**Hand-over after the visit to the standby-power board builder**

They build small switchboards for farms and workshops with a standby generator. They need a hand-operated four-pole rotary cam changeover switch, 1-0-2: mains, off, generator. We would make 50,000 a year.

- **Supply:** three phases and neutral, 440 V, 63 A, behind 63 A fuses, with fault currents up to 5 kA. IEC 60947-3, 6 kV impulse. It changes over under load a few times a month.
- **Safety:** the two supplies must never meet, even if a contact sticks lightly.
- **Lever:** 0 upright, 1 and 2 at 45 degrees either side, each held. Turning takes at most 2.5 N·m. People will lean on it at the ends with 6 N·m.
- **Panel:** 1 to 5 mm thick, already punched with four 4.5 mm holes on a 48 mm square round a 10 mm hole. The front must match the 64 mm squares beside it.
- **Room:** 75 x 75 mm and 130 mm deep behind the panel, 40 mm in front. It hangs from the panel alone, so 650 g at most.
- **Wiring:** one copper wire of 10 to 16 mm² per connection, entering from above or below. Screws are reached from the sides, with drivers set to 2 N·m.
- **Place:** closed cabinets in damp, unheated rooms, -25 to +40 °C.
- **Cost:** 18 euro ex works.

We mould plastics and stamp small metal parts. The tool room can look after only one mould with a side slide on this product, and assembly is by hand at benches.

**Design reasoning**

## What the brief fixes

Each pole needs two make-and-break points, one per supply, and a common load side: eight contacts in all. Three cases set the sizes:

- **Current:** 63 A continuously. The fuse should let through about 4 kA of a 5 kA fault, which I estimate pushes a contact tip off with 6.8 N. Each tip must be pressed harder than that.
- **Hand:** 6 N·m against either end stop.
- **Insulation:** 6 kV asks for 5.5 mm through air.

## Fitting four poles behind a 64 mm square

| Choice | Alternative | Why it loses |
|---|---|---|
| Poles stacked along the shaft | Four side by side | 4 x 21.5 = 86 mm, over the 75 mm allowed |
| Both contacts of a pole in one deck, above and below the cam | One deck per contact | 8 x 21.5 = 172 mm, over 130 |
| Two 3 mm gaps in series | One 6 mm gap | The cam floor would fall to 11.5 - 6.7 = 4.8 mm radius, inside its own 7.5 mm boss |
| Steel stop plate | The same tabs moulded on the detent wheel | If one tab strikes first it sees 181 MPa, too much for damp nylon |
| One terminal everywhere, plus a link | A one-piece load terminal | A second forming die, against the cost aim |

The 21.5 mm pitch comes from the wiring. A clamp plate is 16.8 mm across, which leaves 4.7 mm to the next. That is short of 5.5 mm, so each deck's front wall runs out between them as a fin.

Depth behind the panel is 4 mm of mounting plate, 20 of detent housing, 86 of decks, 4 of cover and 3.5 of screw heads and washers: 117.5 mm.

## Keeping the two supplies apart

Each deck has one cam with one recess. With its rounded corners the recess spans 153 degrees, and the two plungers stand 180 degrees apart, so both can never be in it. At 0 each plunger has nearly 14 degrees of rim left before it starts to drop. A contact closes at about 39 degrees, so everything is open for some 78 of the 90 degrees of travel.

The plunger pushes the bridge off its tips, so leaving 1 or 2 forces a lightly stuck contact open. Opening goes at the speed of the hand. There is no arc chute, so a breaking test at 440 V and 63 A must show that the arc dies before the other supply closes, however fast the lever is thrown. If it doesn't, the decks need a chute or the drive a snap action.

At 45 degrees the plunger can drop 3.7 mm while the bridge needs 3. The 0.7 mm left is for play and wear. Two springs press each bridge in line with its tips.

Springs of 8.5 N a tip, worn to 7 N, would hold against the estimated 6.8 N, but not against the 7.1 N of 4.1 kA. Each spring therefore has four working coils of 0.65 mm wire and is 14 mm long when free, 7.8 mm on a closed contact: 1.62 N/mm x 6.2 mm = 10 N a tip new, and 8.9 N after 0.7 mm of wear. The cam lifts fastest about 30 degrees from 0, by 11.8 mm per radian, so the extra 1.5 N on eight springs costs up to 8 x 1.5 N x 11.8 mm = 0.14 N·m before friction.

The cam disc sits 5 mm ahead of the contacts' centre line, because the terminal screws reach in to about 11.2 mm from the axis, just inside the disc's 11.5 mm radius. The plunger is therefore pushed off centre, and long guides take the tilt.

## Holding three positions, and stopping at two

Two opposed sliders press steel rollers into a star wheel with eight notches. Four springs give 23 N each in a notch and 37 N on a crest. Lifting them 2.4 mm over 18 degrees takes 4 x 30 N x 2.4 mm = 0.29 J, or 0.92 N·m on average before friction.

The crests lie 18 degrees from 0, not midway at 22.5. At 18 the plungers have hardly left the rim, so the contact springs do not cancel the pull back to 0.

The stop plate has two tabs, 6 x 2.5 mm at the root. If they bear only near their tips, 13.7 mm out, 6 N·m puts 219 N on each and 90.5 MPa at the root. The 6 mm square shaft is weakest at its 2 mm cross hole: 6 N·m / 4 mm = 1,500 N on each 2 x 6 mm limb, 125 MPa mean shear.

On a plain square the handle would fit four ways, and refitted at 1 it could point to 2. One corner of the shaft is therefore milled off, 1 mm deep over the front 13 mm, and the handle's socket fills that corner. Put on any other way, the handle stops 12 mm short, where its screw can't reach the shaft.

## Carrying 63 A from wire to wire

Bridges and links are copper, 18 mm² in section: 63 / 18 = 3.5 A/mm². Terminals are brass, 2 x 15 mm, because they carry the thread. M5 suits the 2 N·m drivers.

A saddle plate holds the wire in a 5.3 mm channel; a 16 mm² wire is 5.1 mm across. Over an unsqueezed wire, a 14 mm screw still reaches 14 - 1.2 - 1.5 - 5.1 - 1.2 = 5 mm into a linked terminal, past its 3.1 mm of thread.

## Keeping the steel shaft out of reach

The cams' hubs enter each other by 4.8 mm and sleeve the shaft. Each cam floats in its own deck, with 0.6 mm to the shoulder of the next, so swelling in damp does not add up along the stack. Plastic strips sleeve the two tie screws.

## Materials and processes at 50,000 a year

| Pieces | Material | Process, and what it asks |
|---|---|---|
| Decks, rear cover, detent housing, mounting plate | PA6-GF30 V0 | Moulded; open along the shaft, walls near 2 mm, 0.5 degree draft |
| Handle | PA6-GF30 | Moulded, cored from behind; the pointer's seat takes the one side slide |
| Front frame | ABS V0 | Moulded; the core forms the catches through slots |
| Pointer | ABS | Moulded |
| Cams | PA6 V0 | Moulded |
| Plungers | PBT-GF30 V0 | Moulded, parted in the web |
| Star wheel; sliders | PA6-GF30; acetal | Moulded; no draft on the star's track, so rollers bear along their length |
| Terminals | Brass C260 | Stamped from strip of their own width, collar drawn and tapped, plated |
| Bridges; links | Copper ETP | Blanked; silvered; tinned |
| Clamp plates | Steel DC01 | Stamped, case-hardened, zinc plated |
| Stop plate; legend plate | Steel S355; aluminium 5052-H32 | Blanked |
| Shaft | Steel C45 | Square bar, sawn, one corner milled at the front, drilled, tapped |
| Number strips | PC V0 | Extruded, sawn |
| Tie screws | Steel C10C | Cold headed, thread rolled |
| Springs | Spring steel | Coiled |

**Bought:** silver-nickel contact rivets, which put silver alloy only where current breaks; needle rollers, the spring pin, other screws, washers and nuts.

## Building it by hand

1. Rivet the tips to terminals and bridges.
2. Press the tie nuts into the detent housing. Add the shaft with its pin, stop plate, star wheel, sliders, springs and rollers, greased, and close with the mounting plate.
3. Load each deck from its open rear, clamp plates included, then fit washers and screws from the sides.
4. Stack the decks on the shaft at 0. A flat on each cam hub lets it enter the cam before it one way only; the first cam has none before it and is set by eye.
5. Slide in the strips, add the cover, tighten the tie screws and test continuity with the handle slipped on. Pointing up, it must leave every contact open; to the left, close only the upper ones; to the right, only the lower. This also finds a shaft that went into the cams turned.
6. At the panel, fit frame, legend plate and handle.

## Check against the brief

| Target | Verdict |
|---|---|
| Supplies never meet | Met by geometry; release of a stuck contact, and the end of the arc in time, to be tested |
| 63 A, 440 V, IEC 60947-3 | To be tested; loss estimated at 12 W |
| 5 kA behind 63 A fuses | To be tested; worn tips keep 8.9 N against 6.8, enough for about 4.6 kA let through |
| 6 kV | To be tested; creepage is least, about 8 mm, between a deck's two supply terminals |
| Three held positions, 45 degrees apart | Met: eight notches, 360 / 8 = 45 degrees, each held by 4 x 23 N |
| Turning at most 2.5 N·m | To be tested, also at -25 °C and with worn grease; estimated 1.9 from 0, 2.3 back, which is close, so softer detent springs if it goes over |
| 6 N·m at the stops | Stop plate met: 181 MPa on a single tab, against 355 at yield. The shaft's peak stress at its cross hole, above the 125 MPa mean, must still be worked out; moulded lugs and handle socket to be tested |
| Panel holes, 1 to 5 mm, 64 mm front | Met; panel screws enter their bosses by 9.7 mm or more |
| 75 x 75 x 130 mm behind | Met: 64 x 66 x 117.5 |
| 40 mm in front | Met: 31 to 35 |
| 650 g | To be weighed; estimated 535 |
| 10 to 16 mm² wire, 2 N·m | Wire fits, from above or below, with the screws at the sides; clamping not met, since by a simple beam sum the clamp plate bends at 2 N·m, and it tips over the smallest wire. A stiffer plate, with a heel to suit both wire sizes, must be worked out and tested; it may need a longer screw |
| Damp, -25 to +40 °C | To be tested |
| One mould with a side slide | Met: the handle's |
| 18 euro | Not costed, which must be done before release; served by repeated decks, cams and terminals, and by the bought rivets |

Weak spots I accept:

- The lever can be balanced on a crest, though every gap is then still about 2.9 mm.
- The detent depends on its grease.
- On a 1 mm panel the handle stands 4 mm off the frame.
- There is no padlock and no sealing.

The model that follows does not yet have the stiffer clamp plate, and that holds up its release.

design.py (build123d, millimetres) builds the pieces and their assembly, and ends with product, the parts list, where each made piece names the folder of its shop programs. Its other words: bodies: what moves as one, the first standing still; joins: how the copies of a body hold; joints: a tree, each at 0 in the pose drawn; holds_by: the pair that keeps a setting, or hand, or load; flexible: thin and springy; stops: copies that meet at the end of a range; followers: pushed along until they touch; springs: their two ends; order: each copy with the way it comes from, and how far; show: about six seconds of the product at work; stands: false if it is held, hung or bolted down; mounted: what a wall, door or bench holds; set: formed after fitting; part_of: the larger machine; yearly: how many are made in a year; spec: the ratings, loads, sizes and flows of such a product; tools: tool points with their payload.

FILE: design.py
"""Four-pole rotary cam changeover switch, 1-0-2, 63 A. Pieces are built with Z along the shaft and Y up."""
from math import atan2, cos, degrees, radians, sin

from build123d import *

DRAFT = 0.5
WALL = 2
PLAY = 0.1
LEAD = 0.4  # lead-in of what is pushed together blind
POLES = 4
STEP = 45  # from 0 to 1 and to 2

# Front. Panel cut-out of the 64 mm plate: four holes of 4.5 on a 48 square, one of 10; panels of 1 to 5
PLATE, PLATE_CORNER, PLATE_T, SEAM = 64, 5, 4, 0.4
PANEL_HOLES, PANEL_BORE, PANEL_MAX = 48, 10, 5
PANEL_SCREW, PANEL_SCREW_L, PANEL_HEAD, PANEL_CLEAR, PANEL_PILOT = 3.9, 16, 7.4, 4.2, 3.1
PANEL_BOSS, PANEL_BOSS_H, PANEL_SEAT = 8.2, 6, 1.3
FRAME_T, RIM, DIMPLE_Y, DIMPLE_Z = 6, 1.6, 19, 2.5
LEGEND, LEGEND_T, LEGEND_Z, RING_D, RING_H = PLATE - 2 * RIM - 0.2, 0.6, 4.6, 23, 0.6
LEGEND_HOLE, CATCH, CATCH_L, SLOT_L, PRY_Y, PRY_W, PRY_D = 11, 0.5, 10, 32, -10, 4, 1.2
SKIRT_R, SKIRT_H, EDGE = 17.5, 6, 0.8
HANDLE_H, LEVER_ROOT, LEVER_TOP, TAIL, TAIL_TIP, TAIL_Z = 25, 13, 9, 30, 28.5, 8
KNEE_Z, NOSE_Y, SCREW_HOLE = 9.5, 9, 5.9
POINTER_W, POINTER_L, POINTER_T, POINTER_AT = 3.4, 10.5, 1, 11
SOCKET_Z, HANDLE_SEAT, HANDLE_HUB, LOCK_T = 13, 15.5, 10, 1

# Shaft and detent
HOUSING_R, HOUSING_H = 27, 20
SHAFT, SHAFT_L, SHAFT_TAP, SHAFT_TAP_L, PIN_D, PIN_L = 6, 128, 3, 8, 2, 10
SHAFT_KEY = 1  # depth of the corner milled off the shaft in the handle, which so fits one way only
HUB, BORE, BOSS, SQUARE = 12, 12.2, 15, SHAFT + PLAY
# The star's corners (radius, angle, rounding) from the notch at 0 over the crest to the next notch. The contacts are wide open at the crest
STAR_TOOTH = [(10.5, 0, 0.8), (11.8, 8, 6), (13.3, 18, 0.7), (12.1, 34, 6), (10.6, STEP, 0.8)]
STAR_W, STAR_ROOM, STAR_CORES, STAR_CORE_D = 12, 13.5, 8.3, 3.8
ROLLER_D, ROLLER_L, DETENT_LIFT = 2.5, 11.8, 2.5
SLIDER_W, SLIDER_FOOT, SLIDER_LIP, SLIDER_SEAT, SLIDER_TOP, DETENT_SEAT = 22, 10.5, 12.3, 14, 19, 23.5
DETENT_X, DETENT_OD, DETENT_WIRE = 5.6, 7.5, 0.9
STOP_R, STOP_HUB, STOP_W, STOP_T, BRACE_X, BRACE_Y = 15, 7.5, 6, 2.5, 6.5, 11
FIX_R, FIX_ANGLE, FIX_PILOT, FIX_DEPTH, FIX_SEAT = 22, 28, 2.3, 9, 1.5
TIE_X, TIE_HOLE, NUT_AF, NUT_T, NUT_Z = 22.5, 3.2, 5.5, 2.4, 3
TIE_D, TIE_L, TIE_THREAD, TIE_SHANK, TIE_HEAD, TIE_HEAD_H, TIE_SLOT = 3, 100, 10, 2.7, 5.5, 2, 0.8
TIE_WASHER_T = 0.5

# Decks
BODY_R, BODY_W, PITCH, COVER_T = 33, 57, 21.5, 4
ARCH_X, FIN_Y, FIN_T, LEDGE_Y, WINDOW_Y, SILL = 14, 26, 5, 4.6, 23.3, 8.3
STRIP, STRIP_OUT, NOTCH_X = 6.7, 27, 26.2
STRIP_HOLE, STRIP_IN, TUBE_L = 5, 2, 7
MOUTH_X, MOUTH_Y, MOUTH_D = 20, 18, 2.5
GROOVE_W, GROOVE_Y, GROOVE_D = 5.4, 31, 2
FLOOR, RIB, ROOF_Y = 2.5, 1.6, 28.8
SPIGOT_AT, SPIGOT_D, SPIGOT_H, TONGUE = (11.8, 15), 2, 1.5, (6, 1.4)

# Contacts: 30 mm2 in the terminals, 18 mm2 in bridges and links
MID, CAM_Z = 13.8, 6.8  # in a deck: the plane of tips and screws, and the front of the cam, which turns ahead of the screws
CAM_R, CAM_LOW, CAM_T, CAM_DWELL, CAM_FLANK, CAM_EDGE, SLEEVE, KEY_Y = 11.5, 7.7, 4, 3, 24, 1.5, 5, 4.9
CAM_GAP = 0.6  # from a cam's rear end to the shoulder of the next: each floats in its own deck, and has room to swell
LIFT = 3  # each of the two gaps, 6 in series; the cam drops 0.7 further, for play and wear
TERMINAL_T, TERMINAL_W, TERMINAL_BEND, TERMINAL_TOP, TERMINAL_END, LEG_X, LEG_END = 2, 15, 1.6, 18.7, 3, 14, 3.6
SCREW_D, SCREW_L, SCREW_Y, COLLAR_H, WASHER_T = 5, 14, 9.5, 1.1, 1.2
WIRE_ROOM, HEEL, LIP = 5.3, 3.5, 4  # for 16 mm2 (IEC 60228), 5.1 across and about 3.5 high when squeezed
CLAMP_H, CLAMP_T, CLAMP_BEND, CLAMP_HOLE, LINK_T = 9, 1.5, 0.8, 5.5, 1.2
TIP_X, TIP_D, TIP_H, TIP_SHANK, TIP_TAIL, TIP_TAIL_H, TIP_DOME = 6.8, 7, 1, 3, 4.5, 0.8, 25
BRIDGE_L, BRIDGE_W, BRIDGE_WAIST, BRIDGE_T = 23, 14, 12, 1.5
PLUNGER_T, PLUNGER_W, PLUNGER_TOP = 5, 19, 28.5
SPRING_OD, SPRING_WIRE, SPRING_SEAT = 7.2, 0.65, 30

# Worked out
CATCH_Z = LEGEND_Z + LEGEND_T + PLAY
HOUSING_Y = FRAME_T + PLATE_T
DECK_Y = HOUSING_Y + HOUSING_H
COVER_Y = DECK_Y + POLES * PITCH
SHAFT_Y = -PANEL_MAX - SOCKET_Z
STAR_Y = HOUSING_Y + 0.15 + STAR_W / 2
STOP_Y = STAR_Y + STAR_W / 2
PIN_Y = STOP_Y - PIN_D / 2 - PLAY
BRIDGE_Y = TERMINAL_TOP + 2 * TIP_H + LIFT
SEAT = MID - TERMINAL_W / 2
LEG_OUT = LEG_X + TERMINAL_T
LIP_X = SCREW_D / 2 + WIRE_ROOM
COLLAR = SCREW_D + TERMINAL_T
SPRING_L, DETENT_L = SPRING_SEAT - BRIDGE_Y - BRIDGE_T, DETENT_SEAT - SLIDER_SEAT
CHANNEL_X = TIE_X - STRIP / 2 - PLAY
STRIP_L = POLES * PITCH + STRIP_IN - 0.4
NOSE = Location((0, NOSE_Y, HANDLE_H), (-degrees(atan2(HANDLE_H - KNEE_Z, SKIRT_R - NOSE_Y)), 0, 0)) * Pos(0, POINTER_AT)
SIDES = (1, -1)
HALVES = (Rot(0, 0, 0), Rot(0, 0, 180))  # upper, lower
PANEL_SPOTS = [(i * PANEL_HOLES / 2, j * PANEL_HOLES / 2) for i in SIDES for j in SIDES]
FIX_SPOTS = [(i * FIX_R * cos(radians(FIX_ANGLE)), j * FIX_R * sin(radians(FIX_ANGLE))) for i in SIDES for j in SIDES]
TIE_SPOTS = [(i * TIE_X, 0) for i in SIDES]
SPIGOT_SPOTS = [(i * SPIGOT_AT[0], j * SPIGOT_AT[1]) for i in SIDES for j in SIDES]
TONGUE_AT = (-LEG_OUT + 0.5, 0)
UP, DOWN = ((Align.CENTER, Align.CENTER, end) for end in (Align.MIN, Align.MAX))
CUT, KEEP = Mode.SUBTRACT, Mode.INTERSECT


def mirrored(*quarter):
    """The corners (x, y, radius) of an outline with two axes of symmetry, from those of its first quadrant."""
    half = [*quarter, *((-x, y, r) for x, y, r in reversed(quarter))]
    return half + [(-x, -y, r) for x, y, r in half]


def polar(r, angle):
    return r * cos(radians(angle)), r * sin(radians(angle))


# Outlines of the star and the stampings
STAR_OUTLINE = [(*polar(r, angle + turn), rounding) for turn in range(0, 360, 2 * STEP)
                for r, angle, rounding in STAR_TOOTH + [(r, 2 * STEP - angle, rounding) for r, angle, rounding in STAR_TOOTH[-2:0:-1]]]
(ROOT, _, _), (KNEE_X, KNEE_Y, _) = STAR_OUTLINE[:2]
ROLLER_AT = ROOT + ROLLER_D / 2 / sin(atan2(KNEE_Y, KNEE_X - ROOT))
LEGEND_OUTLINE = mirrored((LEGEND / 2, LEGEND / 2, PLATE_CORNER - RIM))
LEGEND_OUTLINE[2:2] = [(depth - LEGEND / 2, PRY_Y + side * PRY_W / 2, 0.5)  # notch for a screwdriver, beside a catch
                       for depth, side in ((0, 1), (PRY_D, 1), (PRY_D, -1), (0, -1))]
STOP_OUTLINE = mirrored((STOP_R, STOP_W / 2, 1.3), (STOP_HUB, STOP_W / 2, 2), (STOP_W / 2, STOP_HUB, 3))
BRIDGE_OUTLINE = mirrored((BRIDGE_L / 2, BRIDGE_W / 2, 2), (GROOVE_W / 2, BRIDGE_W / 2, 0.6), (GROOVE_W / 2, BRIDGE_WAIST / 2, 0.3))
LINK_OUTLINE = mirrored((TERMINAL_W / 2, SCREW_Y + CLAMP_H / 2, 1))


def blank(corners):
    with BuildSketch(mode=Mode.PRIVATE) as s:
        with BuildLine():
            FilletPolyline([c[:2] for c in corners], radius=[c[2] for c in corners], close=True)
        make_face()
    return s.sketch


def level(z):
    return Plane.XY.offset(z)


def four(x0, x1, y0, y1, mode=Mode.ADD):
    """A rectangle and its mirror images in the other three quadrants."""
    with GridLocations(x0 + x1, y0 + y1, 2, 2):
        Rectangle(x1 - x0, y1 - y0, mode=mode)


def drafted(amount, angle=DRAFT, mode=Mode.ADD, face=None):
    """Extrudes the last sketch along Z, narrowing by the draft angle (widening, if that is negative)."""
    for prism in extrude(face, amount, mode=Mode.PRIVATE).solids():
        ends = prism.faces().filter_by(Plane.XY).sort_by(Axis.Z, reverse=amount < 0)
        add(prism.draft(prism.faces() - ends, Plane(ends[0].center(), z_dir=(0, 0, amount)), angle), mode=mode)


def holes(spots, d, z0, z1):
    with Locations([(x, y, z0) for x, y in spots]):
        Cylinder(d / 2, z1 - z0, align=UP, mode=CUT)


def cores(spots, d, floor, mouth):
    """Moulded holes, d across at the floor and opening toward the mouth."""
    for x, y in spots:
        drafted(mouth - floor, -DRAFT, CUT, Pos(x, y, floor) * Face(Wire.make_circle(d / 2)))


def shaft_seat(z, *depths):
    """The square seat on the shaft, narrowest at z, with a lead-in at the end of the first depth, which is negative."""
    for depth in depths:
        drafted(depth, -DRAFT, CUT, Pos(0, 0, z) * Face.make_rect(SQUARE, SQUARE))
    drafted(2 * LEAD, 30, CUT, Pos(0, 0, z + depths[0]) * Face.make_rect(SQUARE + 2.5 * LEAD, SQUARE + 2.5 * LEAD))


def wedge(side, inset):
    """The lever's tapering section over a side outline (y, z), inset from its flanks."""
    slope = (LEVER_ROOT - LEVER_TOP) / 2 / (HANDLE_H - SKIRT_H)
    with BuildPart() as p:
        with BuildSketch(Plane.YZ):
            Polygon(*side, align=None)
        extrude(amount=LEVER_ROOT, both=True)
        with BuildSketch(Plane.XZ):
            Trapezoid(LEVER_TOP + 2 * (HANDLE_H * slope - inset), HANDLE_H + 1, degrees(atan2(1, slope)), align=(Align.CENTER, Align.MIN))
        extrude(amount=PLATE, both=True, mode=KEEP)
    return p.part


def make_handle():
    root, roof, hub, inner = SKIRT_H - EDGE, HANDLE_H - WALL, HANDLE_HUB / 2, SKIRT_R - WALL - 0.8
    with BuildPart() as reach:  # the skirt's round runs up into the nose; the tail stands clear of the plate
        with Locations((0, 0, TAIL_Z)):
            Cylinder(SKIRT_R, TAIL_Z - root, align=DOWN)
            Cone(SKIRT_R, SKIRT_R - 0.5, HANDLE_H, align=UP)
        with Locations((0, -TAIL, TAIL_Z)):
            Box(PLATE, 2 * TAIL, HANDLE_H, align=UP)
    with BuildPart() as p:
        add(wedge([(-TAIL - 0.5, 2), (SKIRT_R + 1, 2), (SKIRT_R + 1, KNEE_Z - (HANDLE_H - KNEE_Z) / (SKIRT_R - NOSE_Y)),
                   (NOSE_Y, HANDLE_H), (-TAIL_TIP, HANDLE_H)], 0))
        fillet(p.edges().filter_by_position(Axis.Z, 3, HANDLE_H), EDGE)
        add(reach.part, mode=KEEP)
        with BuildSketch(Plane.XZ):
            with BuildLine():
                Polyline((SKIRT_R - EDGE, SKIRT_H), (0, SKIRT_H), (0, 0), (SKIRT_R - PLAY, 0), (SKIRT_R, root))
                RadiusArc((SKIRT_R, root), (SKIRT_R - EDGE, SKIRT_H), -EDGE)
            make_face()
        revolve(axis=Axis.Z)
        with BuildSketch(Plane.XZ):  # cored from behind
            Polygon((hub + 1.2, 0), (SKIRT_R - WALL, 0), (SKIRT_R - WALL - PLAY, SKIRT_H - WALL), (hub + 1.3, SKIRT_H - WALL), align=None)
        revolve(axis=Axis.Z, mode=CUT)
        for side in ([(hub, 0), (inner, 0), (inner - 0.2, KNEE_Z - 1), (NOSE_Y - 2.4, roof), (hub + 0.3, roof)],
                     [(-inner, 0), (-hub, 0), (-hub - 0.3, roof), (0.3 - inner, roof)],
                     [(WALL - TAIL, TAIL_Z), (-SKIRT_R - 0.3, TAIL_Z), (-SKIRT_R - 0.5, roof), (WALL - TAIL_TIP, roof)]):
            add(wedge(side, WALL), mode=CUT)
        shaft_seat(SOCKET_Z, -SOCKET_Z)
        with BuildSketch(level(SOCKET_Z)):  # fills the corner that the shaft lacks
            with Locations((SHAFT / 2, SHAFT / 2)):
                Rectangle(2 * (SHAFT_KEY - PLAY), 3 * SHAFT_KEY, rotation=45)
        drafted(2 * LEAD - SOCKET_Z)
        holes([(0, 0)], SHAFT_TAP + 0.4, SOCKET_Z, HANDLE_SEAT)
        cores([(0, 0)], SCREW_HOLE, HANDLE_SEAT, HANDLE_H)
        add(NOSE * make_pointer(PLAY), mode=CUT)
        with Locations(NOSE.position):  # well for the glue and the pointer's gate
            Cylinder(1, 3.7, rotation=(90, 0, 0), mode=CUT)
    return p.part


def make_pointer(play=0):
    """The inlay by which the position is read."""
    with BuildPart() as p:
        with BuildSketch(Plane.YZ):
            Trapezoid(POINTER_L + play, POINTER_T, 60, align=(Align.CENTER, Align.MIN), rotation=180)
        extrude(amount=(POINTER_W + play) / 2, both=True)
    return p.part


def make_legend_plate():
    with BuildPart() as p:
        with BuildSketch():
            add(blank(LEGEND_OUTLINE))
        extrude(amount=LEGEND_T)
        for z, mode in ((LEGEND_T, Mode.ADD), (0, CUT)):  # raised ring under the handle
            with Locations((0, 0, z)):
                Cone(RING_D / 2 + RING_H, RING_D / 2, RING_H, align=UP, mode=mode)
        holes([(0, 0)], LEGEND_HOLE, 0, LEGEND_T + RING_H)
    return p.part


def catch_slots():
    """They part the frame's side walls from its floor, so that these spring, and let the core form the catches."""
    with BuildPart() as p:
        with BuildSketch():
            four(LEGEND / 2 - PRY_D - 0.5, PLATE / 2 - RIM + 0.3, 0, SLOT_L / 2)
        drafted(CATCH_Z, 2.1)
    return p.part


def make_front_frame():
    inside = PLATE - 2 * RIM
    with BuildPart() as p:
        with BuildSketch():
            RectangleRounded(PLATE, PLATE, PLATE_CORNER)
        drafted(FRAME_T)
        fillet(p.edges().group_by(Axis.Z)[-1], 0.4)
        with BuildSketch(level(LEGEND_Z)):
            RectangleRounded(inside, inside, PLATE_CORNER - RIM)
        extrude(amount=FRAME_T, mode=CUT)
        with BuildSketch():  # cored from behind, round the screw cups and the collar
            RectangleRounded(inside - 1, inside - 1, PLATE_CORNER - WALL)
            with Locations(PANEL_SPOTS):
                Circle(PANEL_HEAD / 2 + 1.5, mode=CUT)
            Circle(PANEL_BORE / 2 + RIB, mode=CUT)
        extrude(amount=LEGEND_Z - 1.8, mode=CUT)
        holes(PANEL_SPOTS, PANEL_CLEAR, 0, PANEL_SEAT)
        holes(PANEL_SPOTS, PANEL_HEAD + 0.4, PANEL_SEAT, LEGEND_Z)
        cores([(0, 0)], PANEL_BORE, 0, FRAME_T)
        add(catch_slots(), mode=CUT)
        with BuildSketch(Plane.XZ):  # two ramped catches for the legend plate
            Polygon((inside / 2 - CATCH, CATCH_Z), (inside / 2, CATCH_Z), (inside / 2, FRAME_T), align=None)
            mirror(about=Plane.YZ)
        extrude(amount=CATCH_L / 2, both=True)
        with Locations([(i * (PLATE / 2 + 0.85), j * DIMPLE_Y, DIMPLE_Z) for i in SIDES for j in SIDES]):
            Sphere(1, rotation=(0, 0, 90), mode=CUT)  # shallow dishes, which strip from the mould
    return p.part


def make_mounting_plate():
    with BuildPart() as p:
        with BuildSketch():
            RectangleRounded(PLATE, PLATE, PLATE_CORNER)
        drafted(PLATE_T - SEAM)
        with BuildSketch(level(FLOOR)):
            RectangleRounded(PLATE - 2 * WALL, PLATE - 2 * WALL, PLATE_CORNER - WALL)
        extrude(amount=PLATE_T, mode=CUT)
        with BuildSketch(level(FLOOR)):  # pads and ribs that bear on the panel
            Circle(BOSS / 2 + 0.5)
            for angle in (45, -45):
                Rectangle(PANEL_HOLES * 2 ** 0.5, RIB, rotation=angle)
            with Locations(PANEL_SPOTS + FIX_SPOTS):
                Circle(4.5)
        extrude(amount=PLATE_T - FLOOR)
        with BuildSketch():  # register round the detent housing
            Circle(HOUSING_R + RIB)
            Circle(HOUSING_R, mode=CUT)
        extrude(amount=-1.5)
        with Locations([(x, y, 0) for x, y in PANEL_SPOTS]):
            Cone(PANEL_BOSS / 2 - 0.2, PANEL_BOSS / 2, PANEL_BOSS_H, align=DOWN)
        for mouth in (PLATE_T, -PANEL_BOSS_H):  # the panel screws form their own threads
            cores(PANEL_SPOTS, PANEL_PILOT, 0, mouth)
        holes(FIX_SPOTS, 3.4, 0, FIX_SEAT)
        holes(FIX_SPOTS, 6.2, FIX_SEAT, PLATE_T)
        cores([(0, 0)], BORE + PLAY, 0, PLATE_T)
    return p.part


def make_detent_housing():
    rest, inside, guide = DECK_Y - STOP_Y - 0.15, HOUSING_R - WALL, SLIDER_W / 2
    with BuildPart() as p:
        Cone(HOUSING_R, HOUSING_R - 0.18, HOUSING_H, align=UP)
        with BuildSketch(level(WALL)) as room:  # room with spring seats, slider guides and screw bosses
            Circle(inside - 0.2)
            four(0, guide + WALL, SLIDER_FOOT, HOUSING_R, CUT)
            Polygon(*(corner[:2] for corner in mirrored((guide, DETENT_SEAT - 1.5, 0), (guide - 1.2, DETENT_SEAT - 0.1, 0))), align=None)
            with Locations(FIX_SPOTS):
                Circle(3.4, mode=CUT)
            fillet(room.vertices().filter_by(lambda v: abs(v.Y) > 1), 0.6)
        drafted(HOUSING_H, -DRAFT, CUT)
        with BuildSketch():  # stop lugs, on which the sliders and rollers also lie
            with Locations([half * Rot(0, 0, side * STEP) * Pos(STOP_HUB + 0.5, side * (STOP_W + WALL + PLAY) / 2) for half in HALVES for side in SIDES]):
                Rectangle(inside - STOP_HUB - 0.5, WALL, align=(Align.MIN, Align.CENTER))
            four(0, RIB / 2, BRACE_Y, inside + 0.5)
            four(0, BRACE_X, BRACE_Y, BRACE_Y + WALL)  # braces each pair of lugs where the tabs strike
        drafted(rest)
        Cone(BOSS / 2, BOSS / 2 - PLAY, rest - STOP_T, align=UP)
        cores([(0, 0)], BORE + 0.2, 0, rest)
        with Locations(TIE_SPOTS):
            Cone(4.4, 4.3, NUT_Z + NUT_T + 1, align=UP)
            Cone(STRIP_HOLE / 2, TIE_HOLE / 2, 1, align=UP, mode=CUT)  # funnel for the tie screw
        holes(TIE_SPOTS, TIE_HOLE, 0, NUT_Z)
        with BuildSketch(level(NUT_Z)):  # the nuts are pressed down on to these floors
            with Locations(TIE_SPOTS):
                RegularPolygon((NUT_AF - PLAY) / 2, 6, major_radius=False, rotation=30)
        extrude(amount=NUT_T, mode=CUT)
        with BuildSketch(level(NUT_Z + NUT_T)):
            with Locations(TIE_SPOTS):
                RegularPolygon((NUT_AF + PLAY) / 2, 6, major_radius=False, rotation=30)
        drafted(HOUSING_H, -DRAFT, CUT)
        cores(FIX_SPOTS, FIX_PILOT, HOUSING_H - FIX_DEPTH, HOUSING_H)
        cores(FIX_SPOTS, 3.2, HOUSING_H - FIX_DEPTH - WALL, 0)
        with Locations(SPIGOT_SPOTS):
            Cylinder(SPIGOT_D / 2, SPIGOT_H, align=DOWN)
        chamfer(p.edges().group_by(Axis.Z)[0], LEAD)
    return p.part


def make_star_wheel():
    half, hub = STAR_W / 2, PLATE_T - 0.5
    with BuildPart() as p:
        with BuildSketch():
            add(blank(STAR_OUTLINE))
        extrude(amount=half)  # no draft, so that the rollers bear along their length
        cores([polar(STAR_CORES, angle + STEP / 2) for angle in range(0, 360, STEP)], STAR_CORE_D, 0, half)
        mirror(about=Plane.XY)
        with Locations((0, 0, -half)):
            Cone(HUB / 2 - 0.05, HUB / 2, hub, align=DOWN)
        shaft_seat(0, -half - hub, half)
        with BuildSketch(level(half)):  # the pin only keeps the shaft from sliding out; the square drives
            RectangleRounded(PIN_L + 0.4, PIN_D + 1, 0.6)
        extrude(amount=-PIN_D - 2 * PLAY, mode=CUT)
    return p.part


def make_slider():
    """Z points away from the shaft, whose axis is Y."""
    with BuildPart() as p:
        with BuildSketch(level(SLIDER_TOP)):
            RectangleRounded(SLIDER_W - PLAY, STAR_W, 1)
        drafted(SLIDER_FOOT - SLIDER_TOP)
        with BuildSketch(Plane.XZ):  # room for the star, round a nose with the roller's seat
            Circle(STAR_ROOM)
            Polygon((-2, SLIDER_LIP), (2, SLIDER_LIP), (8, SLIDER_SEAT), (-8, SLIDER_SEAT), align=None, mode=CUT)
            with Locations((0, ROLLER_AT - 0.05)):
                Circle(ROLLER_D / 2 + 0.05)
        extrude(amount=STAR_W, both=True, mode=CUT)
        cores([(i * DETENT_X, 0) for i in SIDES], DETENT_OD + 0.4, SLIDER_SEAT, SLIDER_TOP)
        with Locations((0, 0, SLIDER_TOP)):
            Box(2 * DETENT_X, DETENT_OD - 2, 3, align=DOWN, mode=CUT)
    return p.part


def make_stop_plate():
    with BuildPart() as p:
        with BuildSketch():
            add(blank(STOP_OUTLINE))
            Rectangle(SQUARE, SQUARE, mode=CUT)
        extrude(amount=STOP_T)
    return p.part


def make_shaft():
    with BuildPart() as p:
        Box(SHAFT, SHAFT, SHAFT_L, align=UP)
        with Locations((-SHAFT / 2, SHAFT / 2, 0)):  # the handle's X runs the other way
            Box(2 * SHAFT_KEY, 3 * SHAFT_KEY, SOCKET_Z, rotation=(0, 0, -45), align=UP, mode=CUT)
        holes([(0, 0)], SHAFT_TAP, 0, SHAFT_TAP_L)
        holes([(0, 0)], SHAFT_TAP - 0.5, 0, SHAFT_TAP_L + 2)
        with Locations((0, 0, PIN_Y - SHAFT_Y)):
            Cylinder(PIN_D / 2, SHAFT, rotation=(0, 90, 0), mode=CUT)
    return p.part


def body_outline(channel_x=CHANNEL_X, fins=True):
    with BuildSketch(mode=Mode.PRIVATE) as s:
        Circle(BODY_R)
        Rectangle(BODY_W, 2 * BODY_R + 1, mode=KEEP)
        if fins:
            four(ARCH_X, BODY_R, FIN_Y, BODY_R, CUT)
            fillet(s.vertices().filter_by(lambda v: abs(v.Y) > FIN_Y + 1), EDGE)
        four(channel_x, BODY_R, 0, STRIP / 2, CUT)
    return s.sketch


def front_recesses():
    """In the front of a deck and of the cover: guides for the plungers, and sockets for the spigots, of the deck before."""
    with BuildPart() as p:
        with BuildSketch():
            four(0, GROOVE_W / 2, BOSS / 2, GROOVE_Y)
        extrude(amount=GROOVE_D)
        with BuildSketch():
            with Locations(SPIGOT_SPOTS):
                Circle(SPIGOT_D / 2 + PLAY)
            with Locations(TONGUE_AT):
                Rectangle(TONGUE[0] + 0.4, TONGUE[1] + 0.4)
        extrude(amount=SPIGOT_H + PLAY)
    return p.part


def wire_mouths(inner=ARCH_X):
    """In the front of each fin: they widen the way down to the terminal of the deck before."""
    with BuildPart() as p:
        with BuildSketch():
            four(inner, MOUTH_X, MOUTH_Y, FIN_Y + 1)
        drafted(MOUTH_D, 3)
    return p.part


def make_deck():
    wall_x, under, guide = ARCH_X - WALL, TERMINAL_TOP - TERMINAL_T, GROOVE_W / 2 + RIB
    slot, outline = COLLAR / 2 + 0.3, body_outline()
    with BuildPart() as p:
        with BuildSketch():
            add(outline)
        drafted(FLOOR)
        with BuildSketch():  # rims of the fins
            add(outline)
            with BuildSketch(mode=CUT):
                Circle(BODY_R - WALL)
                Rectangle(BODY_W - 2 * WALL, 2 * (FIN_Y - WALL), mode=KEEP)
                Rectangle(2 * wall_x, 2 * BODY_R + 1)
                four(wall_x, MOUTH_X + WALL, MOUTH_Y - WALL, FIN_Y, CUT)
        drafted(FIN_T)
        with BuildSketch():  # arches with the spring seats, and the side channels
            add(outline)
            four(ARCH_X, BODY_R, LEDGE_Y, BODY_R, CUT)
            Rectangle(2 * (CHANNEL_X - RIB), 2 * WINDOW_Y, mode=CUT)
            Rectangle(2 * wall_x, 2 * ROOF_Y, mode=CUT)
            four(0, TIP_X + SPRING_OD / 2 + PLAY, 0, SPRING_SEAT - 0.1, CUT)
            Rectangle(GROOVE_W, 2 * GROOVE_Y, mode=CUT)
            four(wall_x, LEG_X, 0, SCREW_Y - slot)  # walls behind the terminals
            with Locations((-LEG_OUT, 0)):  # barrier and lips of the two supply terminals
                Rectangle(6, 2.8)
            with Locations((-(CHANNEL_X + LEG_OUT + PLAY) / 2, 0)):
                Rectangle(CHANNEL_X - LEG_OUT - PLAY, 2 * LEDGE_Y)
        drafted(PITCH)
        with BuildSketch() as posts:  # inside the terminals' bends
            four(wall_x - WALL, LEG_X, SCREW_Y + slot, under)
            fillet(posts.vertices().sort_by_distance((0, 0, 0))[-4:], TERMINAL_BEND)
        drafted(PITCH)
        with BuildSketch():  # round the outside of the bends, to hold the terminals against a pull on the wire
            four(wall_x, LEG_OUT, TERMINAL_TOP - 1.2, TERMINAL_TOP + RIB)
            RectangleRounded(2 * (LEG_OUT + PLAY), 2 * (TERMINAL_TOP + PLAY), TERMINAL_BEND + TERMINAL_T + PLAY, mode=CUT)
            four(wall_x, ARCH_X, TERMINAL_TOP + PLAY, WINDOW_Y + 1)
        drafted(SILL)
        for height, ribs in (
                (MID - SPRING_OD / 2 - 0.2, [(GROOVE_W / 2, wall_x - 1, ROOF_Y, SPRING_SEAT + 0.5)]),  # front of the spring seats
                (MID - slot, [(wall_x, LEG_X, 0, SCREW_Y + slot + 1)]),  # between post and wall
                (SEAT, [(GROOVE_W / 2, guide, BOSS / 2, GROOVE_Y), (wall_x, ARCH_X, under - 2, WINDOW_Y),
                        (LEG_X - 1, CHANNEL_X - 1, LEDGE_Y - RIB, LEDGE_Y - PLAY)]),  # guides and seats
                (MID - PLUNGER_W / 2 - 0.2, [(0, guide - 0.5, BOSS / 2 - 1, GROOVE_Y + 0.5)])):
            with BuildSketch():
                for rib in ribs:
                    four(*rib)
            drafted(height)
        bearing = CAM_Z - 0.2
        Cone(BOSS / 2, BOSS / 2 - PLAY, bearing, align=UP)
        cores([(0, 0)], BORE, 0, bearing)
        with BuildSketch(level(PITCH)):
            with Locations(SPIGOT_SPOTS):
                Circle(SPIGOT_D / 2)
            with Locations(TONGUE_AT):
                Rectangle(*TONGUE)
        extrude(amount=SPIGOT_H)
        chamfer(p.edges().group_by(Axis.Z)[-1], LEAD)
        add([front_recesses(), wire_mouths()], mode=CUT)
    return p.part


def make_rear_cover():
    with BuildPart() as p:
        with BuildSketch():
            add(body_outline(NOTCH_X, fins=False))
        drafted(COVER_T, -DRAFT)
        with BuildSketch(level(FLOOR)):
            Circle(BODY_R - WALL)
            Rectangle(BODY_W - 2 * WALL, 2 * BODY_R, mode=KEEP)
            Rectangle(GROOVE_W + 2 * RIB, 2 * BODY_R, mode=CUT)
            Rectangle(BODY_W, 2 * LEDGE_Y, mode=CUT)
            with Locations(SPIGOT_SPOTS):
                Circle(2.5, mode=CUT)
        extrude(amount=COVER_T, mode=CUT)
        with BuildSketch():  # the number strips end here
            four(CHANNEL_X, BODY_R, 0, STRIP / 2 + PLAY)
        extrude(amount=STRIP_IN, mode=CUT)
        with Locations([(x, y, STRIP_IN) for x, y in TIE_SPOTS]):  # tubes in the strips: 13 of creepage from live metal to the tie screws
            Cone(STRIP_HOLE / 2 - 0.13, STRIP_HOLE / 2 - 0.05, STRIP_IN + TUBE_L, align=DOWN)
        add(front_recesses(), mode=CUT)
        cores(TIE_SPOTS, TIE_HOLE, COVER_T, -TUBE_L)
    return p.part


def make_number_strip():
    """It keys the decks together, and sleeves the tie screw."""
    with BuildPart() as p:
        with BuildSketch():
            with Locations((-STRIP / 2, 0)):
                Rectangle(STRIP_OUT - TIE_X + STRIP / 2, STRIP - 2 * PLAY, align=(Align.MIN, Align.CENTER))
            Rectangle(STRIP_HOLE, STRIP_HOLE, mode=CUT)
        extrude(amount=STRIP_L)
    return p.part


def make_cam():
    """One recess serves both contacts, so that they can't close together. z = 0 is the front of the disc."""
    low, rear = STEP + CAM_DWELL, PITCH - 0.2 - CAM_Z
    high = low + CAM_FLANK
    with BuildPart() as p:
        with BuildSketch() as s:
            with BuildLine():
                for side in SIDES:
                    Line(polar(CAM_LOW, 180 + side * low), polar(CAM_R, 180 + side * high))
                for r, angle, middle in ((CAM_LOW, low, 180), (CAM_R, high, 0)):
                    ThreePointArc(polar(r, 180 - angle), polar(r, middle), polar(r, 180 + angle))
            make_face()
            fillet(s.vertices(), CAM_EDGE)
        drafted(CAM_T)
        Cone(HUB / 2 - 0.11, HUB / 2, CAM_Z + SLEEVE, align=DOWN)
        Cone(BOSS / 2, BOSS / 2 - 0.13, rear, align=UP)
        with Locations((0, KEY_Y, rear + CAM_GAP - PITCH)):  # a flat lets each cam enter the next in one way only
            Box(HUB, 3, SLEEVE + CAM_GAP, align=(Align.CENTER, Align.MIN, Align.MAX), mode=CUT)
        with BuildSketch(level(CAM_T)):
            Circle(BORE / 2 - PLAY)
            with Locations((0, KEY_Y + 2 * PLAY)):
                Rectangle(HUB, 3, align=(Align.CENTER, Align.MIN), mode=CUT)
        drafted(rear, -DRAFT, CUT)
        shaft_seat(0, -CAM_Z - SLEEVE, CAM_T)
    return p.part


def make_plunger():
    """y = 0 is the shaft's axis, with the contact open."""
    nose = CAM_R + PLUNGER_T / 2
    with BuildPart() as p:
        with BuildSketch():
            with Locations((0, nose)):
                Circle(PLUNGER_T / 2)
                Rectangle(PLUNGER_T, PLUNGER_TOP - nose, align=(Align.CENTER, Align.MIN))
        extrude(amount=PLUNGER_W / 2, both=True)
        chamfer(p.faces().filter_by(Plane.XY).edges(), LEAD)
        with Locations((0, BRIDGE_Y)):
            Box(PLUNGER_T, PLUNGER_TOP, BRIDGE_WAIST + 4 * PLAY, align=(Align.CENTER, Align.MIN, Align.CENTER), mode=CUT)
        for side in SIDES:
            with BuildSketch(Plane.YZ.offset(side * RIB / 2)):
                with Locations((nose, 0)):
                    RectangleRounded(BRIDGE_Y - WALL - nose, PLUNGER_W - 2 * WALL - 1, 1, align=(Align.MIN, Align.CENTER))
            extrude(amount=side * PLUNGER_T, mode=CUT)
    return p.part


def make_bridge():
    with BuildPart() as p:
        with BuildSketch():
            add(blank(BRIDGE_OUTLINE))  # its waist lies in the plunger's fork, free to settle on both tips
            with GridLocations(2 * TIP_X, 0, 2, 1):
                Circle(TIP_SHANK / 2, mode=CUT)
        extrude(amount=BRIDGE_T)
    return p.part


def make_terminal():
    """Origin on the shaft's axis."""
    with BuildPart() as p:
        with BuildSketch() as s:
            Polygon((TERMINAL_END, TERMINAL_TOP), (TERMINAL_END, TERMINAL_TOP - TERMINAL_T), (LEG_X, TERMINAL_TOP - TERMINAL_T),
                    (LEG_X, LEG_END), (LEG_OUT, LEG_END), (LEG_OUT, TERMINAL_TOP), align=None)
            for corner, r in (((LEG_X, TERMINAL_TOP - TERMINAL_T), TERMINAL_BEND), ((LEG_OUT, TERMINAL_TOP), TERMINAL_BEND + TERMINAL_T)):
                fillet(s.vertices().sort_by_distance((*corner, 0))[0], r)
        extrude(amount=TERMINAL_W / 2, both=True)
        with Locations((TIP_X, TERMINAL_TOP)):
            Cylinder(TIP_SHANK / 2, 2 * TERMINAL_T, rotation=(90, 0, 0), mode=CUT)
        with Locations(Location((LEG_OUT, SCREW_Y, 0), (0, -90, 0))):  # drawn collar, tapped M5, nearly four turns long
            Cylinder(COLLAR / 2, TERMINAL_T + COLLAR_H, align=UP)
            Cylinder(SCREW_D / 2, TERMINAL_T + COLLAR_H, align=UP, mode=CUT)
    return p.part


def make_contact_tip(grip, domed):
    """A bimetal rivet, 0.5 of silver-nickel on copper, with its tail headed over."""
    with BuildPart() as p:
        Cylinder(TIP_D / 2, TIP_H, align=UP)
        if domed:
            with Locations((0, 0, TIP_H - TIP_DOME)):
                Sphere(TIP_DOME, mode=KEEP)
        Cylinder(TIP_SHANK / 2, grip, align=DOWN)
        with Locations((0, 0, -grip)):
            Cylinder(TIP_TAIL / 2, TIP_TAIL_H, align=DOWN)
    return p.part


def make_clamp_plate():
    """A saddle, z = 0 on the terminal. The wire lies between the screw and the lip, which passes the terminal's edge; the heel keeps it square."""
    heel, lip, top, outer = -TERMINAL_W / 2, LIP_X + CLAMP_T, HEEL + CLAMP_T, CLAMP_BEND + CLAMP_T
    with BuildPart() as p:
        with BuildSketch(Plane.XZ):
            add(blank([(heel, 0, 0), (heel + CLAMP_T, 0, 0), (heel + CLAMP_T, HEEL, CLAMP_BEND), (LIP_X, HEEL, CLAMP_BEND),
                       (LIP_X, HEEL - LIP, 0), (lip, HEEL - LIP, 0), (lip, top, outer), (heel, top, outer)]))
        extrude(amount=CLAMP_H / 2, both=True)
        holes([(0, 0)], CLAMP_HOLE, HEEL, top)
    return p.part


def make_pole_link():
    """It joins the two load terminals of a deck; the load's wire and the clamp plates' heels lie on it."""
    with BuildPart() as p:
        with BuildSketch():
            add(blank(LINK_OUTLINE))
            with GridLocations(0, 2 * SCREW_Y, 1, 2):
                Circle(CLAMP_HOLE / 2, mode=CUT)
        extrude(amount=LINK_T)
    return p.part


def make_spring(outer, wire, length):
    with BuildPart() as p:
        Cylinder(outer / 2, length, align=UP)
        Cylinder(outer / 2 - wire, length, align=UP, mode=CUT)
    return p.part


def make_contact_spring():
    """As squeezed with the contact open. Six coils, four of them working, 14 long when free: 10 N on a closed tip."""
    return make_spring(SPRING_OD, SPRING_WIRE, SPRING_L)


def make_detent_spring():
    return make_spring(DETENT_OD, DETENT_WIRE, DETENT_L)


def make_screw(d, length, head, height, point=0.12):
    """Pan head with a cross recess; point: the length of the tip, in diameters, held to 0.4 at most."""
    with BuildPart() as p:
        Cylinder(head / 2, height, align=UP)
        fillet(p.edges().sort_by(Axis.Z)[-1], 0.55 * height)
        Cylinder(d / 2, length, align=DOWN)
        chamfer(p.edges().sort_by(Axis.Z)[0], min(point, 0.4) * d)
        with BuildSketch(level(height)):
            for angle in (0, 90):
                Rectangle(0.5 * head, 0.12 * head, rotation=angle)
        extrude(amount=-0.6 * height, mode=CUT)
    return p.part


def make_tie_screw():
    with BuildPart() as p:
        Cylinder(TIE_HEAD / 2, TIE_HEAD_H, align=UP)
        fillet(p.edges().sort_by(Axis.Z)[-1], 0.4)
        Cylinder(TIE_SHANK / 2, TIE_L, align=DOWN)
        with Locations((0, 0, -TIE_L)):
            Cylinder(TIE_D / 2, TIE_THREAD, align=UP)
        with Locations((0, 0, TIE_HEAD_H)):
            Box(TIE_HEAD, TIE_SLOT, TIE_SLOT, align=DOWN, mode=CUT)
    return p.part


def make_roller():
    with BuildPart() as p:
        Cylinder(ROLLER_D / 2, ROLLER_L)
        chamfer(p.edges().filter_by(GeomType.CIRCLE), 0.2)
    return p.part


def make_spring_pin():
    with BuildPart() as p:
        Cylinder(PIN_D / 2, PIN_L)
        chamfer(p.edges().filter_by(GeomType.CIRCLE), 0.2)
        Cylinder(PIN_D / 2 - 0.4, PIN_L, mode=CUT)
        with Locations((0, -PIN_D / 2)):
            Box(0.24, PIN_D, PIN_L, mode=CUT)
    return p.part


def make_washer(outer, bore, thickness, slit=0):
    """Flat, or with a slit a spring lock washer pressed flat."""
    with BuildPart() as p:
        Cylinder(outer / 2, thickness, align=UP)
        Cylinder(bore / 2, thickness, align=UP, mode=CUT)
        if slit:
            with Locations(Location((outer / 2, 0, thickness / 2), (30, 0, 0))):
                Box(outer / 2, slit, 4 * thickness, mode=CUT)
    return p.part


def make_nut():
    with BuildPart() as p:
        Cylinder(NUT_AF / 2 + 0.5, NUT_T, align=UP)
        chamfer(p.edges().filter_by(GeomType.CIRCLE), 0.45)
        with BuildSketch():
            RegularPolygon(NUT_AF / 2, 6, major_radius=False)
            Circle(TIE_D / 2, mode=CUT)
        extrude(amount=NUT_T, mode=KEEP)
    return p.part


def forward(y):
    """On the shaft's axis at y, with Z toward the handle."""
    return Location((0, y, BODY_R), (90, 0, 0))


def rearward(y):
    return forward(y) * Rot(0, 180, 0)


OUTWARD, SIDEWAYS = Rot(-90, 0, 0), Rot(0, 90, 0)
DECKS = [rearward(DECK_Y + k * PITCH) for k in range(POLES)]
CONTACTS = [deck * Pos(0, 0, MID) * half for deck in DECKS for half in HALVES]
TERMINALS = [contact * Rot(0, turn, 0) for contact in CONTACTS for turn in (0, 180)]
LINKED = [(at * Pos(LEG_X, 0, 0)).position.X < 0 for at in TERMINALS]  # the load side
CLAMPS = [at * Pos(LEG_OUT + LINKED[k] * LINK_T, SCREW_Y, 0) * SIDEWAYS * HALVES[k % 2] for k, at in enumerate(TERMINALS)]
CONTACT_SPRINGS = [at * Pos(TIP_X, BRIDGE_Y + BRIDGE_T, 0) * OUTWARD for at in TERMINALS]
SLIDERS = [rearward(STAR_Y) * half * OUTWARD for half in HALVES]
DETENT_SPRINGS = [at * Pos(i * DETENT_X, 0, SLIDER_SEAT) for at in SLIDERS for i in SIDES]
TIES = [rearward(COVER_Y + COVER_T) * Pos(spot) for spot in TIE_SPOTS]

if __name__ == "__main__":
    deck, cam, plunger, bridge, terminal = make_deck(), make_cam(), make_plunger(), make_bridge(), make_terminal()
    fixed_tip, moving_tip = make_contact_tip(TERMINAL_T, domed=False), make_contact_tip(BRIDGE_T, domed=True)
    clamp, link, strip, slider, roller, nut = make_clamp_plate(), make_pole_link(), make_number_strip(), make_slider(), make_roller(), make_nut()
    contact_spring, detent_spring, washer = make_contact_spring(), make_detent_spring(), make_washer(9.2, 5.6, WASHER_T, 0.3)
    tie_washer, lock = make_washer(7, 3.2, TIE_WASHER_T), make_washer(5.6, 3.6, LOCK_T, 0.2)
    terminal_screw, tie_screw = make_screw(SCREW_D, SCREW_L, 9.5, 3.7), make_tie_screw()
    panel_screw, plate_screw = make_screw(PANEL_SCREW, PANEL_SCREW_L, PANEL_HEAD, 3.2, 0.8), make_screw(2.9, 9.5, 5.5, 2.4, 0.8)
    assembly = Compound(children=[
        forward(DECK_Y) * make_detent_housing(),  # Detent housing-1
        forward(HOUSING_Y) * make_mounting_plate(),  # Mounting plate-1
        forward(FRAME_T) * make_front_frame(),  # Front frame-1
        forward(FRAME_T - LEGEND_Z) * make_legend_plate(),  # Legend plate-1
        forward(-PANEL_MAX) * make_handle(),  # Handle-1
        forward(-PANEL_MAX) * NOSE * make_pointer(),  # Pointer-1
        forward(-PANEL_MAX - HANDLE_SEAT) * lock,  # Handle lock washer-1
        forward(-PANEL_MAX - HANDLE_SEAT - LOCK_T) * make_screw(SHAFT_TAP, 8, 5.6, 2.4),  # Handle screw-1
        rearward(SHAFT_Y) * make_shaft(),  # Shaft-1
        rearward(PIN_Y) * SIDEWAYS * make_spring_pin(),  # Shaft pin-1
        rearward(STAR_Y) * make_star_wheel(),  # Star wheel-1
        rearward(STOP_Y) * make_stop_plate(),  # Stop plate-1
        rearward(COVER_Y) * make_rear_cover(),  # Rear cover-1
        *[at * slider for at in SLIDERS],  # Slider
        *[at * Pos(0, 0, ROLLER_AT) * OUTWARD * roller for at in SLIDERS],  # Roller
        *[at * detent_spring for at in DETENT_SPRINGS],  # Detent spring
        *[at * deck for at in DECKS],  # Deck
        *[at * Pos(0, 0, CAM_Z) * cam for at in DECKS],  # Cam
        *[at * Pos(LEG_OUT, 0, MID) * SIDEWAYS * link for at in DECKS],  # Pole link
        *[at * plunger for at in CONTACTS],  # Plunger
        *[at * Pos(0, BRIDGE_Y, 0) * OUTWARD * bridge for at in CONTACTS],  # Bridge
        *[at * terminal for at in TERMINALS],  # Terminal
        *[at * Pos(TIP_X, TERMINAL_TOP, 0) * OUTWARD * fixed_tip for at in TERMINALS],  # Fixed tip
        *[at * Pos(TIP_X, BRIDGE_Y, 0) * Rot(90, 0, 0) * moving_tip for at in TERMINALS],  # Moving tip
        *[at * contact_spring for at in CONTACT_SPRINGS],  # Contact spring
        *[at * clamp for at in CLAMPS],  # Clamp plate
        *[at * Pos(0, 0, HEEL + CLAMP_T) * washer for at in CLAMPS],  # Spring washer
        *[at * Pos(0, 0, HEEL + CLAMP_T + WASHER_T) * terminal_screw for at in CLAMPS],  # Terminal screw
        *[rearward(DECK_Y) * half * Pos(TIE_X, 0) * strip for half in HALVES],  # Number strip
        *[forward(DECK_Y - NUT_Z) * Pos(spot) * Rot(0, 0, 30) * nut for spot in TIE_SPOTS],  # Tie nut
        *[at * tie_washer for at in TIES],  # Tie washer
        *[at * Pos(0, 0, TIE_WASHER_T) * lock for at in TIES],  # Tie lock washer
        *[at * Pos(0, 0, TIE_WASHER_T + LOCK_T) * tie_screw for at in TIES],  # Tie screw
        *[forward(HOUSING_Y - FIX_SEAT) * Pos(spot) * plate_screw for spot in FIX_SPOTS],  # Plate screw
        *[forward(FRAME_T - PANEL_SEAT) * Pos(spot) * panel_screw for spot in PANEL_SPOTS],  # Panel screw
    ])


def copies(name, count, first=1):
    return [f"{name}-{k}" for k in range(first, first + count)]


def made(name, material, finish, **more):
    return {name: {"folder": name.lower().replace(" ", "_"), "material": material, "finish": finish, **more}}


def put(names, way, travel):
    return {"put": names, "from": way, "travel": travel}


def point(at, z=0):
    return list((at * Pos(0, 0, z)).position)


def contact_steps(n):
    """Rivet, then build up the moving contact n; odd ones lie above the shaft."""
    out, back, pair = [0, 0, 1 if n % 2 else -1], [0, 0, -1 if n % 2 else 1], (2 * n - 1, 2 * n)
    return [*({"group": f"terminal {t}", "steps": [{"put": [f"Terminal-{t}"]}, put([f"Fixed tip-{t}"], out, 10)]} for t in pair),
            {"group": f"contact {n}", "steps": [{"put": [f"Bridge-{n}"]}, put(copies("Moving tip", 2, pair[0]), back, 10),
                                                put([f"Plunger-{n}"], back, 15), put(copies("Contact spring", 2, pair[0]), out, 10)]}]


def deck_steps(k):
    terminals = {t: [-1 if LINKED[t - 1] else 1, 0, 0] for t in range(4 * k - 3, 4 * k + 1)}
    return {"group": f"deck {k}", "steps": [
        {"put": [f"Deck-{k}"]}, *contact_steps(2 * k - 1), *contact_steps(2 * k),
        *(put([f"@terminal {t}"], REAR, 25) for t in terminals), put([f"Cam-{k}"], REAR, 35),
        *(put([f"@contact {n}"], REAR, 25) for n in (2 * k - 1, 2 * k)), put([f"Pole link-{k}"], REAR, 25),
        *({"put": [f"Clamp plate-{t}"], "path": [out, [0, 25, 0]]} for t, out in terminals.items()),
        *(put([f"{name}-{t}"], out, 25) for t, out in terminals.items() for name in ("Spring washer", "Terminal screw"))]}


FRONT, REAR = [0, -1, 0], [0, 1, 0]
BLACK, BLUE = "#1c1c1e plastic", "#1248b0 plastic"
MOVING = range(1, 2 * POLES + 1)
product = {
    "name": "Four-pole rotary cam changeover switch, 1-0-2, 63 A",
    "yearly": 50000,
    "pieces": {
        **made("Handle", "PA6-GF30", BLACK), **made("Pointer", "ABS", "#c3cfdc plastic"),
        **made("Legend plate", "aluminium 5052-H32", "brushed aluminium", flexible=True),
        **made("Front frame", "ABS V0", BLACK), **made("Mounting plate", "PA6-GF30 V0", BLACK),
        **made("Detent housing", "PA6-GF30 V0", BLACK), **made("Star wheel", "PA6-GF30", "white plastic"),
        **made("Slider", "acetal (POM)", "white plastic"), **made("Stop plate", "structural steel S355", "zinc steel"),
        **made("Shaft", "steel C45", "zinc steel"), **made("Detent spring", "spring steel", "spring steel"),
        **made("Deck", "PA6-GF30 V0", BLUE), **made("Rear cover", "PA6-GF30 V0", BLUE), **made("Number strip", "PC V0", BLACK),
        **made("Cam", "PA6 V0", "white plastic"), **made("Plunger", "PBT-GF30 V0", "white plastic"),
        **made("Bridge", "copper ETP", "silver"), **made("Terminal", "brass C260", "silver"), **made("Pole link", "copper ETP", "tin"),
        **made("Clamp plate", "steel DC01", "zinc steel"), **made("Contact spring", "spring steel", "spring steel"),
        **made("Tie screw", "cold-heading steel C10C", "zinc steel"),
        **{name: {"bought": f"silver contact rivet {TIP_D} x {TIP_H}, {face}, shank {TIP_SHANK} x {length}", "material": "silver-nickel 90/10, bonded to copper",
                  "finish": "silver", "grams": 0.55, "set": True} for name, face, length in (("Fixed tip", "flat", 3.8), ("Moving tip", "domed", 3.3))},
        "Roller": {"bought": f"needle roller {ROLLER_D} x {ROLLER_L}, DIN 5402", "material": "bearing steel 100Cr6, 60 HRC", "finish": "ground steel", "grams": 0.45},
        "Shaft pin": {"bought": "slotted spring pin ISO 8752 2 x 10, heavy duty, 2.82 kN", "material": "spring steel",
                      "finish": "oiled spring steel", "grams": 0.15, "flexible": True},
        **{name: {"bought": f"spring lock washer {size}", "material": "zinc steel", "finish": "zinc steel", "grams": grams} for name, size, grams in (
            ("Spring washer", "M5, DIN 127 B, 5.1 x 9.2 x 1.2", 0.36),
            *((name, "M3, DIN 7980, square section, 3.1 x 5.6 x 1", 0.11) for name in ("Tie lock washer", "Handle lock washer")))},
        "Tie nut": {"bought": f"ISO4032 M{TIE_D}"}, "Tie washer": {"bought": f"ISO7089 M{TIE_D}"},
        "Terminal screw": {"bought": f"ISO7045 M{SCREW_D}x{SCREW_L}"}, "Handle screw": {"bought": f"ISO7045 M{SHAFT_TAP}x8"},
        "Panel screw": {"bought": f"TAPPING {PANEL_SCREW}x{PANEL_SCREW_L}"}, "Plate screw": {"bought": "TAPPING 2.9x9.5"}},
    "bodies": {
        "body": ["Detent housing-1"],
        "rotor": ["Shaft-1", "Shaft pin-1", "Handle-1", "Pointer-1", "Handle lock washer-1", "Handle screw-1",
                  "Star wheel-1", "Stop plate-1", *copies("Cam", POLES)],
        **{f"detent {n}": [f"Slider-{n}", f"Roller-{n}"] for n in (1, 2)},  # a roller also turns in its slider
        # The bridge lies loose in its plunger, which goes on with the cam for 0.7 after the tips have met
        **{f"contact {n}": [f"Plunger-{n}", f"Bridge-{n}", *copies("Moving tip", 2, 2 * n - 1)] for n in MOVING}},
    "joins": [
        ["Pointer-1", "Handle-1", "glue"], ["Legend plate-1", "Front frame-1", "snap"], ["Shaft pin-1", "Shaft-1", "press"],
        *([name, "Detent housing-1", "press"] for name in copies("Tie nut", 2)),
        *([f"Fixed tip-{t}", f"Terminal-{t}", "stake"] for t in range(1, 4 * POLES + 1)),
        *([f"Moving tip-{t}", f"Bridge-{(t + 1) // 2}", "stake"] for t in range(1, 4 * POLES + 1))],
    "joints": [
        {"name": "handle", "type": "hinge", "on": "body", "moves": "rotor", "at": point(forward(STAR_Y)), "axis": REAR,
         "range": [-STEP, STEP], "holds_by": ["Roller-1", "Star wheel-1"]},
        *({"name": f"detent {n}", "type": "slide", "on": "body", "moves": f"detent {n}", "at": point(SLIDERS[n - 1], ROLLER_AT),
           "axis": [0, 0, 1 if n % 2 else -1], "range": [0, DETENT_LIFT]} for n in (1, 2)),
        *({"name": f"contact {n}", "type": "slide", "on": "body", "moves": f"contact {n}", "at": point(CONTACTS[n - 1] * OUTWARD, BRIDGE_Y),
           "axis": [0, 0, 1 if n % 2 else -1], "range": [-LIFT, 0]} for n in MOVING)],
    "stops": [
        *({"joint": "handle", "at": side * STEP, "between": ["Stop plate-1", "Detent housing-1"]} for side in SIDES),
        *({"joint": f"contact {n}", "at": -LIFT, "between": [f"Moving tip-{2 * n}", f"Fixed tip-{2 * n}"]} for n in MOVING)],
    "followers": [
        *({"joint": f"detent {n}", "between": [f"Roller-{n}", "Star wheel-1"], "toward": -1} for n in (1, 2)),
        *({"joint": f"contact {n}", "between": [f"Plunger-{n}", f"Cam-{(n + 1) // 2}"], "toward": -1} for n in MOVING)],
    "springs": [
        *({"copy": f"Detent spring-{k + 1}", "from": [f"detent {k // 2 + 1}", point(at)], "to": ["body", point(at, DETENT_L)]}
          for k, at in enumerate(DETENT_SPRINGS)),
        *({"copy": f"Contact spring-{k + 1}", "from": [f"contact {k // 2 + 1}", point(at)], "to": ["body", point(at, SPRING_L)]}
          for k, at in enumerate(CONTACT_SPRINGS))],
    # Star wheel, rollers, sliders and cam rims are greased; a comb holds the springs short while sliders and contacts go in
    "order": [
        {"put": ["Detent housing-1"]}, put(copies("Tie nut", 2), FRONT, 20),
        {"group": "spindle", "steps": [{"put": ["Shaft-1"]}, put(["Shaft pin-1"], [1, 0, 0], 12), put(["Stop plate-1"], REAR, 95), put(["Star wheel-1"], FRONT, 45)]},
        put(["@spindle"], FRONT, 105),
        *({"group": f"detent {n}", "steps": [{"put": [f"Slider-{n}"]}, put(copies("Detent spring", 2, 2 * n - 1), [0, 0, 1 if n % 2 else -1], 12)]} for n in (1, 2)),
        put(["@detent 1"], FRONT, 45), put(["@detent 2"], FRONT, 45), put(copies("Roller", 2), FRONT, 45),
        put(["Mounting plate-1"], FRONT, 40), put(copies("Plate screw", 4), FRONT, 40),
        *(step for k in range(1, POLES + 1) for step in (deck_steps(k), put([f"@deck {k}"], REAR, 95))),
        put(copies("Number strip", 2), REAR, 95), put(["Rear cover-1"], REAR, 15),
        put(copies("Tie washer", 2), REAR, 10), put(copies("Tie lock washer", 2), REAR, 10), put(copies("Tie screw", 2), REAR, TIE_L + 5),
        put(["Front frame-1"], FRONT, 30), put(copies("Panel screw", 4), FRONT, 40), put(["Legend plate-1"], FRONT, 25),
        {"group": "knob", "steps": [{"put": ["Handle-1"]}, put(["Pointer-1"], list((forward(0) * NOSE).z_axis.direction), 8)]},
        put(["@knob"], FRONT, 20), put(["Handle lock washer-1"], FRONT, 20), put(["Handle screw-1"], FRONT, 20)],
    "show": [{"move": {"handle": angle}, "seconds": seconds} for angle, seconds in ((-STEP, 1), (-STEP, 0.6), (0, 1), (0, 0.6), (STEP, 1), (STEP, 0.6), (0, 1))],
    "stands": False, "mounted": ["Mounting plate-1"], "part_of": "switchboard",
    "spec": {  # the fault current holds behind the switchboard's 63 A fuses, which let 4 kA through; all-insulated, so there is no earth terminal
        "volts": 440, "amps": 63, "hz": 50, "ka": 5, "bil_kv": 6, "watts_lost": 12, "cooling": "AN", "ip": 0, "celsius": [-25, 40],
        "mates": [["Mounting plate-1", f"holes {PANEL_HOLES}"], ["Front frame-1", f"holes {PANEL_HOLES}"], ["Terminal-1", f"M{SCREW_D}"]],
        "swap": {"pull": REAR, "grip": "Rear cover-1", "release": "terminal screws, handle screw, legend plate and four panel screws", "live": False, "tools": True},
        "work": [{"drive": "handle", "by": "hand", "out": "contact 1", "travel": LIFT}],
        "loads": [{"joint": "handle", "newton_metres": 6}]}}  # a hand's full force against a stop
